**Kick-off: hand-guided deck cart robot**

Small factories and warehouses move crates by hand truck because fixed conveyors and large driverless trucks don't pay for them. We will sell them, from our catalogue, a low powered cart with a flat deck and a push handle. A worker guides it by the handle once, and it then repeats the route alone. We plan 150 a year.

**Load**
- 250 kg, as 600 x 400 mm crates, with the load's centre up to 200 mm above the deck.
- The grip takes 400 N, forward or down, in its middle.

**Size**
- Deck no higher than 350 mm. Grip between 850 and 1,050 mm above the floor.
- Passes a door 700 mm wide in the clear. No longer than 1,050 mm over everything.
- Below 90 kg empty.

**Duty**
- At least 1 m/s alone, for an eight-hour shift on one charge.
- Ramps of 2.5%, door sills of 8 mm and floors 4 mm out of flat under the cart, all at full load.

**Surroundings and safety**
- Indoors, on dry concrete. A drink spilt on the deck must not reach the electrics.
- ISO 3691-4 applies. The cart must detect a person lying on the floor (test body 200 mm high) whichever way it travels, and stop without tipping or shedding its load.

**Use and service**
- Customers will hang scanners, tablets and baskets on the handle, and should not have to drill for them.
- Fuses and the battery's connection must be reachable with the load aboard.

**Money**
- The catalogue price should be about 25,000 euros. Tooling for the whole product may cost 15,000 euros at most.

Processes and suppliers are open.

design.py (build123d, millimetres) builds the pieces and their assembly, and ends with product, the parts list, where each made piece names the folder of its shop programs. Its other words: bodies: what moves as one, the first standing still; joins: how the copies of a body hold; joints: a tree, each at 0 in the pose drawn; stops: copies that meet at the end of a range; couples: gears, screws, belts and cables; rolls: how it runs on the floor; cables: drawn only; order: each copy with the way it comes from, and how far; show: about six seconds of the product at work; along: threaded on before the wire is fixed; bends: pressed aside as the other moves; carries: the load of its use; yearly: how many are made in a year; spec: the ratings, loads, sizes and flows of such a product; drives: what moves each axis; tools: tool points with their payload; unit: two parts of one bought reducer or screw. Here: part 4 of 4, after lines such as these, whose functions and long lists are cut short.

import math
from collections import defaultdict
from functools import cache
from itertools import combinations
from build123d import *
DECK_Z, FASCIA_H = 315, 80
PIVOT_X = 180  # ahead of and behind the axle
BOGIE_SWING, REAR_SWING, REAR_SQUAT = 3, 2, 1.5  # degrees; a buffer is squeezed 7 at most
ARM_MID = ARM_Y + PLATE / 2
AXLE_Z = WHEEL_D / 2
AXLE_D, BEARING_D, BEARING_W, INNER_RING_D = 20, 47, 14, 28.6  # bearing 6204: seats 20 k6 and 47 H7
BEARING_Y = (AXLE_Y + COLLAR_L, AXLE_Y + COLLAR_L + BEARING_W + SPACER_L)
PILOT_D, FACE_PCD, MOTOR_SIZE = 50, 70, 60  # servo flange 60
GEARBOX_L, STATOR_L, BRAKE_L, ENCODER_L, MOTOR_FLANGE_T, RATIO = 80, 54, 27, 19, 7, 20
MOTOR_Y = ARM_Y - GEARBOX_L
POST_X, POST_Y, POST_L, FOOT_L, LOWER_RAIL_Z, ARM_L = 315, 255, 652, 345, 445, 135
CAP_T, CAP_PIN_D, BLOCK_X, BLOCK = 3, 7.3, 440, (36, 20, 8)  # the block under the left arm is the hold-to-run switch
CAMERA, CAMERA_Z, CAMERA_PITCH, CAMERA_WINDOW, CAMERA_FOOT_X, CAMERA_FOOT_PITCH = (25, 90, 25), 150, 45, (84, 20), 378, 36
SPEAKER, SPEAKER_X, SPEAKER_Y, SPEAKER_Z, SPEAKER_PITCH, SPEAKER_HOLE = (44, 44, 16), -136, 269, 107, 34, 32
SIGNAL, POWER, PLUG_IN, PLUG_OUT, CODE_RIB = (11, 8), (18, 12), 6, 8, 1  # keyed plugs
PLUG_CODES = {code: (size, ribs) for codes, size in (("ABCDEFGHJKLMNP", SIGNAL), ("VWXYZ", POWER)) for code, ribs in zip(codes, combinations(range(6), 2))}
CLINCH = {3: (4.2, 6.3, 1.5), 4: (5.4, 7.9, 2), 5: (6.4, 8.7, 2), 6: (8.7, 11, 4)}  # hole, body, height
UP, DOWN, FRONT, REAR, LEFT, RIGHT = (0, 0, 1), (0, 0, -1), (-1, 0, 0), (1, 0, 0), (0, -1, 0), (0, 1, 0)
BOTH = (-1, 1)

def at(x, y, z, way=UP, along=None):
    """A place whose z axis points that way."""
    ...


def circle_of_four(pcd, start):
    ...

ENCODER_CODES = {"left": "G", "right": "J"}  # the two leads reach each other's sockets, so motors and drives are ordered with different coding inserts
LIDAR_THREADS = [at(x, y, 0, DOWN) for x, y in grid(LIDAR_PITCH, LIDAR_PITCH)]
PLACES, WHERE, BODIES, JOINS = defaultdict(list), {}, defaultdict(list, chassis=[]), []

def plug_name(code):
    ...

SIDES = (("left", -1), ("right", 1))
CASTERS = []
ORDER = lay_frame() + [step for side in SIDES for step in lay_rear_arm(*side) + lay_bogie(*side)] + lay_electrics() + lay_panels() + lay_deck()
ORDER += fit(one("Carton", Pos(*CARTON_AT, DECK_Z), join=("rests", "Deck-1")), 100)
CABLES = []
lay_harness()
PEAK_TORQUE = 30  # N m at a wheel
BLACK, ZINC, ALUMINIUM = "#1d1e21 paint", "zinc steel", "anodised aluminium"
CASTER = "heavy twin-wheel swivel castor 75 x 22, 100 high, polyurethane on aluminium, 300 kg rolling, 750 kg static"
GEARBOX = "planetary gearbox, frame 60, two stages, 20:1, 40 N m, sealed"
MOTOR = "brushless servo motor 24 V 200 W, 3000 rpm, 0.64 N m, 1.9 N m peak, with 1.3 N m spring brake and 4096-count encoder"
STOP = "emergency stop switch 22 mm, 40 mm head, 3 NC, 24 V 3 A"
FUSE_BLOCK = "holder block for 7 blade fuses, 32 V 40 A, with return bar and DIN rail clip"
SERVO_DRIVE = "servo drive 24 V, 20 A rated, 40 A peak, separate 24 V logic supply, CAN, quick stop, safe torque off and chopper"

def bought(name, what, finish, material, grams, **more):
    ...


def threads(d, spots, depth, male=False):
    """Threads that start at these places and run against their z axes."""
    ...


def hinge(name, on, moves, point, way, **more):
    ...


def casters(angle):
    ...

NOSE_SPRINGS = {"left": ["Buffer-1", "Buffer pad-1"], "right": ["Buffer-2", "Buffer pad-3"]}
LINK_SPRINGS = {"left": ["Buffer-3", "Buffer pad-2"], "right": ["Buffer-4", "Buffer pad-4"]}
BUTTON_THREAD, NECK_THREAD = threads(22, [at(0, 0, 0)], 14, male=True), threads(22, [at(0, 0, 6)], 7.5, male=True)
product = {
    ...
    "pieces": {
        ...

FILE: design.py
        **bought("Caster plate", CASTER, ZINC, "steel", 330), **bought("Caster fork", CASTER, ZINC, "steel", 350), **bought("Caster wheel", CASTER, "#6e2a2c plastic", "aluminium", 160),
        **bought("Key", "parallel key DIN 6885 B 6 x 6 x 18", "steel", "steel C45", 5),
        **bought("Circlip", "internal circlip DIN 472 47 x 1.75", "blackened steel", "spring steel", 6, flexible=True),
        **bought("Gearbox case", GEARBOX, "steel", "steel", 750, threads=threads(5, [at(x, y, z, way) for x, y in circle_of_four(FACE_PCD, 45) for z, way in ((0, UP), (-GEARBOX_L, DOWN))], 12)),
        **bought("Gearbox output", GEARBOX, "steel", "steel", 280), **bought("Gearbox input", GEARBOX, "steel", "steel", 120),
        **bought("Stator", MOTOR, "black paint", "aluminium", 600), **bought("Rotor", MOTOR, "steel", "steel", 260),
        **bought("Brake", MOTOR, "dark grey paint", "steel", 330), **bought("Encoder", MOTOR, "black plastic", "PA6-GF30", 60), **bought("Right encoder", MOTOR, "black plastic", "PA6-GF30", 60),
        **bought("Corner bracket", "die-cast corner bracket 40 x 40 x 28 for slot 8", "aluminium", "aluminium A380", 33),
        **bought("Slot nut", "T-slot nut M6 for slot 8", ZINC, "steel", 8, threads=threads(6, [at(0, 0, -0.7)], 6.5)),
        **bought("End cap", "soft end cap 30 x 30 for slot-8 profile", "black plastic", "TPE", 3),
        **bought("Tube cap", "ribbed end plug for tube 25 x 2", "black plastic", "LDPE", 2),
        **bought("Grip switch", "hold-to-run enabling switch for slot 8, three positions (off, on, off), three contacts, 24 V 1 A, with lead", "black plastic", "PA6", 12),
        **bought("Arm strip", "cover strip for slot 8, 80 long", "#b9bcc0 plastic", "PP", 1), **bought("Post strip", "cover strip for slot 8, 585 long", "#b9bcc0 plastic", "PP", 7),
        **bought("Battery", "LiFePO4 battery pack 25.6 V 30 Ah with 50 A protection board, thermistor and charge gauge on CAN", "#2a5ca8 plastic", "PC-ABS V0", 7000),
        **bought("Servo drive", f"{SERVO_DRIVE}, encoder code {ENCODER_CODES['left']}", "#3a3d42 paint", "aluminium", 330),
        **bought("Right servo drive", f"{SERVO_DRIVE}, encoder code {ENCODER_CODES['right']}", "#3a3d42 paint", "aluminium", 330),
        **bought("Converter 5 V", "DC-DC converter 24 V to 5 V 3 A", "aluminium", "aluminium", 110), **bought("Converter 12 V", "DC-DC converter 24 V to 12 V 5 A", "aluminium", "aluminium", 110),
        **bought("Computer", "fanless navigation computer 12 V 25 W", "#3a3d42 paint", "aluminium", 650),
        **bought("Inertial unit", "inertial sensor, 6 axes, 5 V 0.2 W", "orange plastic", "ABS", 12),
        **bought("Brake resistor", "aluminium-housed brake resistor 1.5 ohm 50 W, 1250 W for a second", "gold aluminium", "aluminium", 60),
        **bought("DIN rail", "top hat rail 35 x 7.5, 200 long", ZINC, "steel", 65),
        **bought("Safety relay", "programmable safety relay 24 V with output module, 10 two-channel inputs, two speed monitors, 16 safe outputs of 2 A with off-delay, feed-through terminals, CAN, with DIN rail clip",
                 "yellow plastic", "PC V0", 340),
        **bought("Fuse block", FUSE_BLOCK, "light grey plastic", "PC V0", 236), **bought("Fuse contact", FUSE_BLOCK, "brass", "brass", 1),
        **{name: fuse for amps, colour in ((40, "orange"), (30, "green"), (15, "blue"), (5, "#c8a070"), (2, "grey"))
           for name, fuse in bought(f"Fuse {amps} A", f"blade fuse 32 V {amps} A", f"{colour} plastic", "PA6 V0", 1.5).items()},
        **bought("Contactor", "DC contactor, 2 poles 40 A, coil 24 V with suppressor, precharge stage and mirror contact, with DIN rail clip", "white plastic", "PC V0", 230),
        **bought("Rail stop", "end clamp for top hat rail, 5 wide, with DIN rail clip", "grey plastic", "PA6", 5),
        **bought("Lidar", "safety lidar sensor 270 degrees, two safety outputs, 8 field sets on three complementary input pairs, 24 V 4 W", "#2e2b28 plastic", "PC", 250, threads=threads(4, LIDAR_THREADS, 8)),
        **bought("Camera", "depth camera 87 x 58 degrees, USB 5 V 2 W", "#202226 paint", "aluminium", 72, threads=threads(3, [at(0, s * CAMERA_PITCH / 2, 0, REAR) for s in BOTH], 6)),
        **bought("Speaker", "cased speaker 32 ohm 1 W with brass inserts M3", "black plastic", "ABS", 30, threads=threads(3, [at(s * SPEAKER_PITCH / 2, -s * SPEAKER_PITCH / 2, 0, DOWN) for s in BOTH], 7)),
        **bought("Antenna", "WLAN puck antenna with M12 stud", "black plastic", "ABS", 35, threads=threads(12, [at(0, 0, 0)], 9, male=True)),
        **bought("Stop button", STOP, "#f2b81e plastic", "PA6 V0", 35, threads=BUTTON_THREAD), **bought("Stop head", STOP, "#d83a22 plastic", "PA6 V0", 14),
        **bought("Reset button", "push switch 22 mm, blue, 1 NO, 24 V 3 A", "blue plastic", "PA6 V0", 22, threads=BUTTON_THREAD),
        **bought("Mode switch", "key switch 22 mm, two latched positions, 2 changeover contacts, 24 V 3 A", "black plastic", "PA6 V0", 40, threads=BUTTON_THREAD),
        **bought("Release switch", "key switch 22 mm, two positions, key trapped in the second, 2 changeover and 2 NC contacts, 24 V 3 A", "white plastic", "PA6 V0", 60, threads=NECK_THREAD),
        **bought("Junction box", "passive junction box, three ports to one of 12 poles, with their third contacts in series, 24 V 2 A", "yellow plastic", "PA6 V0", 50),
        **bought("Charge socket", "panel socket 22 mm, 2 shrouded female poles of 30 V 20 A and a pilot pair", "black plastic", "PA6 V0", 50, threads=NECK_THREAD),
        **bought("Main switch", "battery isolator switch 32 V 50 A", "#c0281e plastic", "PA6 V0", 90, threads=NECK_THREAD),
        **{name: plug for code, (size, _) in PLUG_CODES.items() for name, plug in (
            bought(plug_name(code), f"keyed latching power plug 45 A, code {code}", "#2f9e4f plastic", "PA6 V0", 5) if size == POWER else
            bought(plug_name(code), f"keyed latching signal plug 5 A, code {code}", "white plastic", "PA6 V0", 2)).items()},
        **bought("Grommet", "rubber grommet for a 32 hole", "black rubber", "rubber EPDM", 3),
        **bought("Pillar clip", "cable clip for tube 25 and a lead of 5", "black plastic", "PA6", 1), **bought("Edge clip", "cable clip for a sheet edge of 2 and a lead of 4", "black plastic", "PA6", 1),
        **bought("Cable clip", "self-adhesive cable clip for a bundle of 26", "white plastic", "PA6", 3),
        **bought("Panel nut", "panel nut M22 x 1", "black plastic", "PA6", 2, threads=threads(22, [at(0, 0, 4)], 4)),
        **bought("Antenna nut", "panel nut M12 x 1", "brass", "brass", 3, threads=threads(12, [at(0, 0, 3)], 3)),
        **bought("Carton", "wrapped carton", "#ddd3e0 paper", "card", 900, prop=True),

        # The bearings are 6204-2RS, sealed on both sides
        "Inner ring": {"bought": "BEARING 6204"}, "Outer ring": {"bought": "BEARING 6204"}, "E-clip": {"bought": "DIN6799 12"}, "Dowel": {"bought": "ISO2338 4x6"},
        **{name: {"bought": f"ISO7380 {size}", "finish": ZINC} for name, size in (("Small screw", "M3x6"), ("Unit screw", "M4x8"), ("Panel screw", "M5x8"), ("Bracket screw", "M6x12"),
                                                                                  ("Caster screw", "M8x12"), ("Deck screw", "M8x20"), ("Connector screw", "M8x20"))},
        "Black screw": {"bought": "ISO7380 M3x6", "finish": "blackened steel"}, "Cover screw": {"bought": "ISO7380 M4x8", "finish": "blackened steel"},
        "Wheel screw": {"bought": "ISO10642 M6x16", "finish": "blackened steel"},
        "Motor screw": {"bought": "ISO4762 M5x16"}, "Gearbox screw": {"bought": "ISO4762 M5x25"}, "Foot screw": {"bought": "ISO4762 M6x30"}, "Housing screw": {"bought": "ISO4762 M8x20"},
        **{f"Clinch nut M{d}": {"bought": f"CLINCH M{d}"} for d in CLINCH},
        "Lamp standoff": {"bought": "STANDOFF M3x8", "finish": "blackened steel"}, "Board standoff": {"bought": "STANDOFF M3x10"}, "Plate standoff": {"bought": "STANDOFF M4x12"},
        "Cover standoff": {"bought": "STANDOFF M4x6"}, "Battery stud": {"bought": "STUD M6x16"}, "Lock nut": {"bought": "ISO7040 M6"},
        "Junction stud": {"bought": "STUD M4x12", "finish": "blackened steel"}, "Junction nut": {"bought": "ISO10511 M4"},
    },
    "bodies": dict(BODIES),
    # Screws of wheels, drives, casters, buffers, deck and handle take medium threadlocker, which isn't listed
    "joins": JOINS,
    # Both driven wheels stay loaded over a step of 10. The link buffers take up a twisted floor: with 250 kg and 5 under one rear caster,
    # a driven wheel keeps 490 of its 570 N and no caster gets more than 1150 N; past that, or when empty, one caster comes clear as on any four-wheeled cart.
    "joints": [
        *[hinge(f"{name} bogie", "chassis", f"{name} bogie", (-PIVOT_X, s * ARM_MID, AXLE_Z), RIGHT, range=[-BOGIE_SWING, BOGIE_SWING], holds_by="load") for name, s in SIDES],
        *[hinge(f"{name} rear arm", "chassis", f"{name} rear arm", (PIVOT_X, s * ARM_MID, AXLE_Z), RIGHT, range=[-REAR_SQUAT, REAR_SWING], holds_by="load") for name, s in SIDES],
        *[hinge(f"{name} wheel", f"{name} bogie", f"{name} wheel", (0, s * (BEARING_Y[0] + BEARING_W), AXLE_Z), LEFT) for name, s in SIDES],
        *[hinge(f"{name} rotor", f"{name} bogie", f"{name} rotor", (0, s * MOTOR_Y, AXLE_Z), LEFT) for name, s in SIDES],
        *[hinge(f"{name} swivel", body, f"{name} fork", top, UP) for name, body, top, *_ in CASTERS],
        *[hinge(f"{name} rollers", f"{name} fork", f"{name} rollers", axle, LEFT) for name, _, _, axle, _ in CASTERS],
    ],
    "stops": [{"joint": f"{name} {joint}", "at": angle, "between": pair} for k, (name, _) in enumerate(SIDES, 1) for joint, angle, pair in (
        ("bogie", BOGIE_SWING, NOSE_SPRINGS[name]), ("bogie", -BOGIE_SWING, LINK_SPRINGS[name]),
        ("rear arm", REAR_SWING, [f"Link seat-{k}", f"Stop bridge-{k}"]), ("rear arm", -REAR_SQUAT, [LINK_SPRINGS[name][0], f"Bogie arm-{k}"]))],
    "bends": [*NOSE_SPRINGS.values(), *LINK_SPRINGS.values()],
    "couples": [{"follows": f"{name} rotor", "drive": f"{name} wheel", "ratio": RATIO, "between": [f"Gearbox input-{k}", f"Gearbox output-{k}"], "unit": True} for k, (name, _) in enumerate(SIDES, 1)],
    # Through 20:1 at 94% the motor's 0.64 N m gives 12 N m and its peak of 1.9 gives 36; the drives hold the mean to 7 and the peak to 30, and 135 rpm is 1.2 m/s.
    # With 250 kg aboard each wheel needs 2.7 N m on the level, 6.8 up a slope of 3%, 12.4 to speed up there at 0.4 m/s2, and 23 to climb an edge of 10.
    # From rest the loaded front casters climb 3; higher sills, to 10, are crossed rolling, at 0.3 m/s. That knocks a caster with 2.2 kN, within its rolling rating;
    # taken at 0.8 m/s it is 4.8 kN, within its static one, and the bogie's nose, 35 deep between its two welded pads, bears about 200 MPa.
    "drives": [{"joint": f"{name} wheel", "by": [f"Stator-{k}", f"Rotor-{k}"], "rated": 7, "peak": PEAK_TORQUE, "speed": 810, "brake": True} for k, (name, _) in enumerate(SIDES, 1)],
    "rolls": {"along": FRONT, "wheels": [[f"{name} wheel", f"Tread-{k}"] for k, (name, _) in enumerate(SIDES, 1)] + [[f"{name} rollers", *wheels] for name, *_, wheels in CASTERS]},
    # The free deck's middle is at x -60. The rating plate gives the room for the load's centre: x -115 to 150, and to 235 above the deck. There all wheels stay down in the hardest stop (2 x 26 N m),
    # the frame pitches 0.35 degrees at most, and the ramp needs a friction of 0.41 to 0.45, or 0.55 going forward down a slope of 3%. The fields allow for a skid: 1.2 m of braking from 1.2 m/s.
    # Outside that room the front buffers bear at once: 250 kg standing at x -220, 55 kg on the front edge or 160 N on the grip nod the frame 0.1 degrees, and 80 kg on the front edge 0.4.
    "tools": [{"on": "Deck-1", "at": (0, 0, DECK_Z), "payload_kg": 250}],
    "carries": [{"on": ["Deck-1"], "newtons": 2450}],
    # Battery rail, 25.6 V 40 A: pack (one two-pole plug) > main fuse 40 A > main switch > branch fuses. The charge socket (29.2 V 10 A, power plugs) joins ahead of the switch, through 15 A.
    # Drive rail, 25.6 V 30 A: fuse block > contactor, which precharges first > both servo drives in parallel, flat twin 6 mm2. Each draws 7 A rated, and is held to 18 A for seconds (peak torque to 0.6 m/s).
    # Each drive feeds its motor (29 A peak, flat, 3 x 2.5 mm2) and reads its encoder (5 V; code G on the left, J on the right). The right one dumps the rail into the brake resistor: 30 V, 20 A, 600 W, against 440 W in the hardest ramp.
    # Stop rail, 25.6 V 5 A: fuse block > safety relay, which feeds both lidars (24 V 0.2 A each), the contactor's coil, the brakes (0.3 A each) and the drives' logic (0.2 A each).
    # The logic supply, quick stop, safe torque off, wheel speeds and CAN go to the left drive's logic socket, and by the link to the right one: encoders and odometry stay alive in every stop.
    # Two-channel inputs, 8 of 10: two stop buttons and the hold-to-run switch (through the junction box), two lidars, mode switch, release switch, charger pilot; and the reset button.
    # Safe outputs, 13 of 16: quick stop 2, torque off 2, contactor 1, brakes 2, and 6 for the three complementary pairs by which both lidars pick one of their 8 field sets.
    # A lidar trip, or letting go of the grip switch, ramps the motors down at 1.5 m/s2; the brakes close at standstill, and it goes on without a reset once the field has been clear for 2 s.
    # A stop button, or too much speed, starts the same ramp; 1 s later, or as soon as the ramp isn't kept, the relay takes off torque, opens the contactor and closes the brakes, until it is reset.
    # The relay picks the lidars' fields by mode, direction and speed. Guided, it moves only while the grip switch is held in its middle position (squeezed hard, it stops),
    # at 0.8 m/s forward and 0.3 backward at most, and the rear field leaves out the operator's place. The push is read from motor current and encoders, less slope (inertial unit) and learnt drag.
    # Brake rail, 25.6 V 2 A: fuse block, behind the main switch > third contacts of both stop buttons and of the hold-to-run switch, in series > release switch > both brakes.
    # The release switch takes a key. At "run" the brakes hang on the relay's outputs. At "free" its NC contacts keep the torque off, and the brakes open only while the grip switch is held:
    # letting go, a stop button or the main switch closes them. With a flat pack the charger feeds the rail.
    # The fuses and the battery's plug lie behind the rear hatch. Battery and drives are changed with the deck set aside, on its coiled lead.
    # The charger's plug bridges the pilot pair, which bars all travel. The pack reports its charge by CAN through the relay; at 15% lamps and speaker warn, and at 5% it parks.
    # 12 V 5 A: fuse block (5 A) > converter > computer, which reads both lidars (Ethernet), and feeds and reads the camera (USB) and the antenna.
    # 5 V 3 A: fuse block (5 A) > converter > controller, which feeds the inertial unit, the speaker and four pairs of lamps (0.15 A a pair),
    # and talks to the computer (serial) and the drives (CAN, with a TVS array at its socket). Beyond the fuse block's return bar every cable carries its own return. There is no mains on board: the charger stands apart.
    # The leads to the boards end in JST XH housings, and the antenna's in its own screw plug, which aren't drawn
    "cables": CABLES,
    "order": ORDER,
    "show": [
        {"light": True, "seconds": 0.4},
        {"move": {"roll": 900}, "seconds": 2.2},
        {"move": casters(180), "seconds": 0.6},
        {"move": {"roll": 0}, "seconds": 2.2},
        {"move": casters(360), "seconds": 0.6},
    ],
    "spec": {"size": [None, None, DECK_Z + POST_L + CAP_T], "grams": 70000, "volts": 25.6, "watts": 90, "run_hours": 8,
             "loads": [{"on": "Grip-1", "newtons": 400, "way": FRONT}, {"on": "Grip-1", "newtons": 400, "way": DOWN},
                       {"joint": "left wheel", "newton_metres": PEAK_TORQUE}, {"joint": "right wheel", "newton_metres": PEAK_TORQUE}]},
}
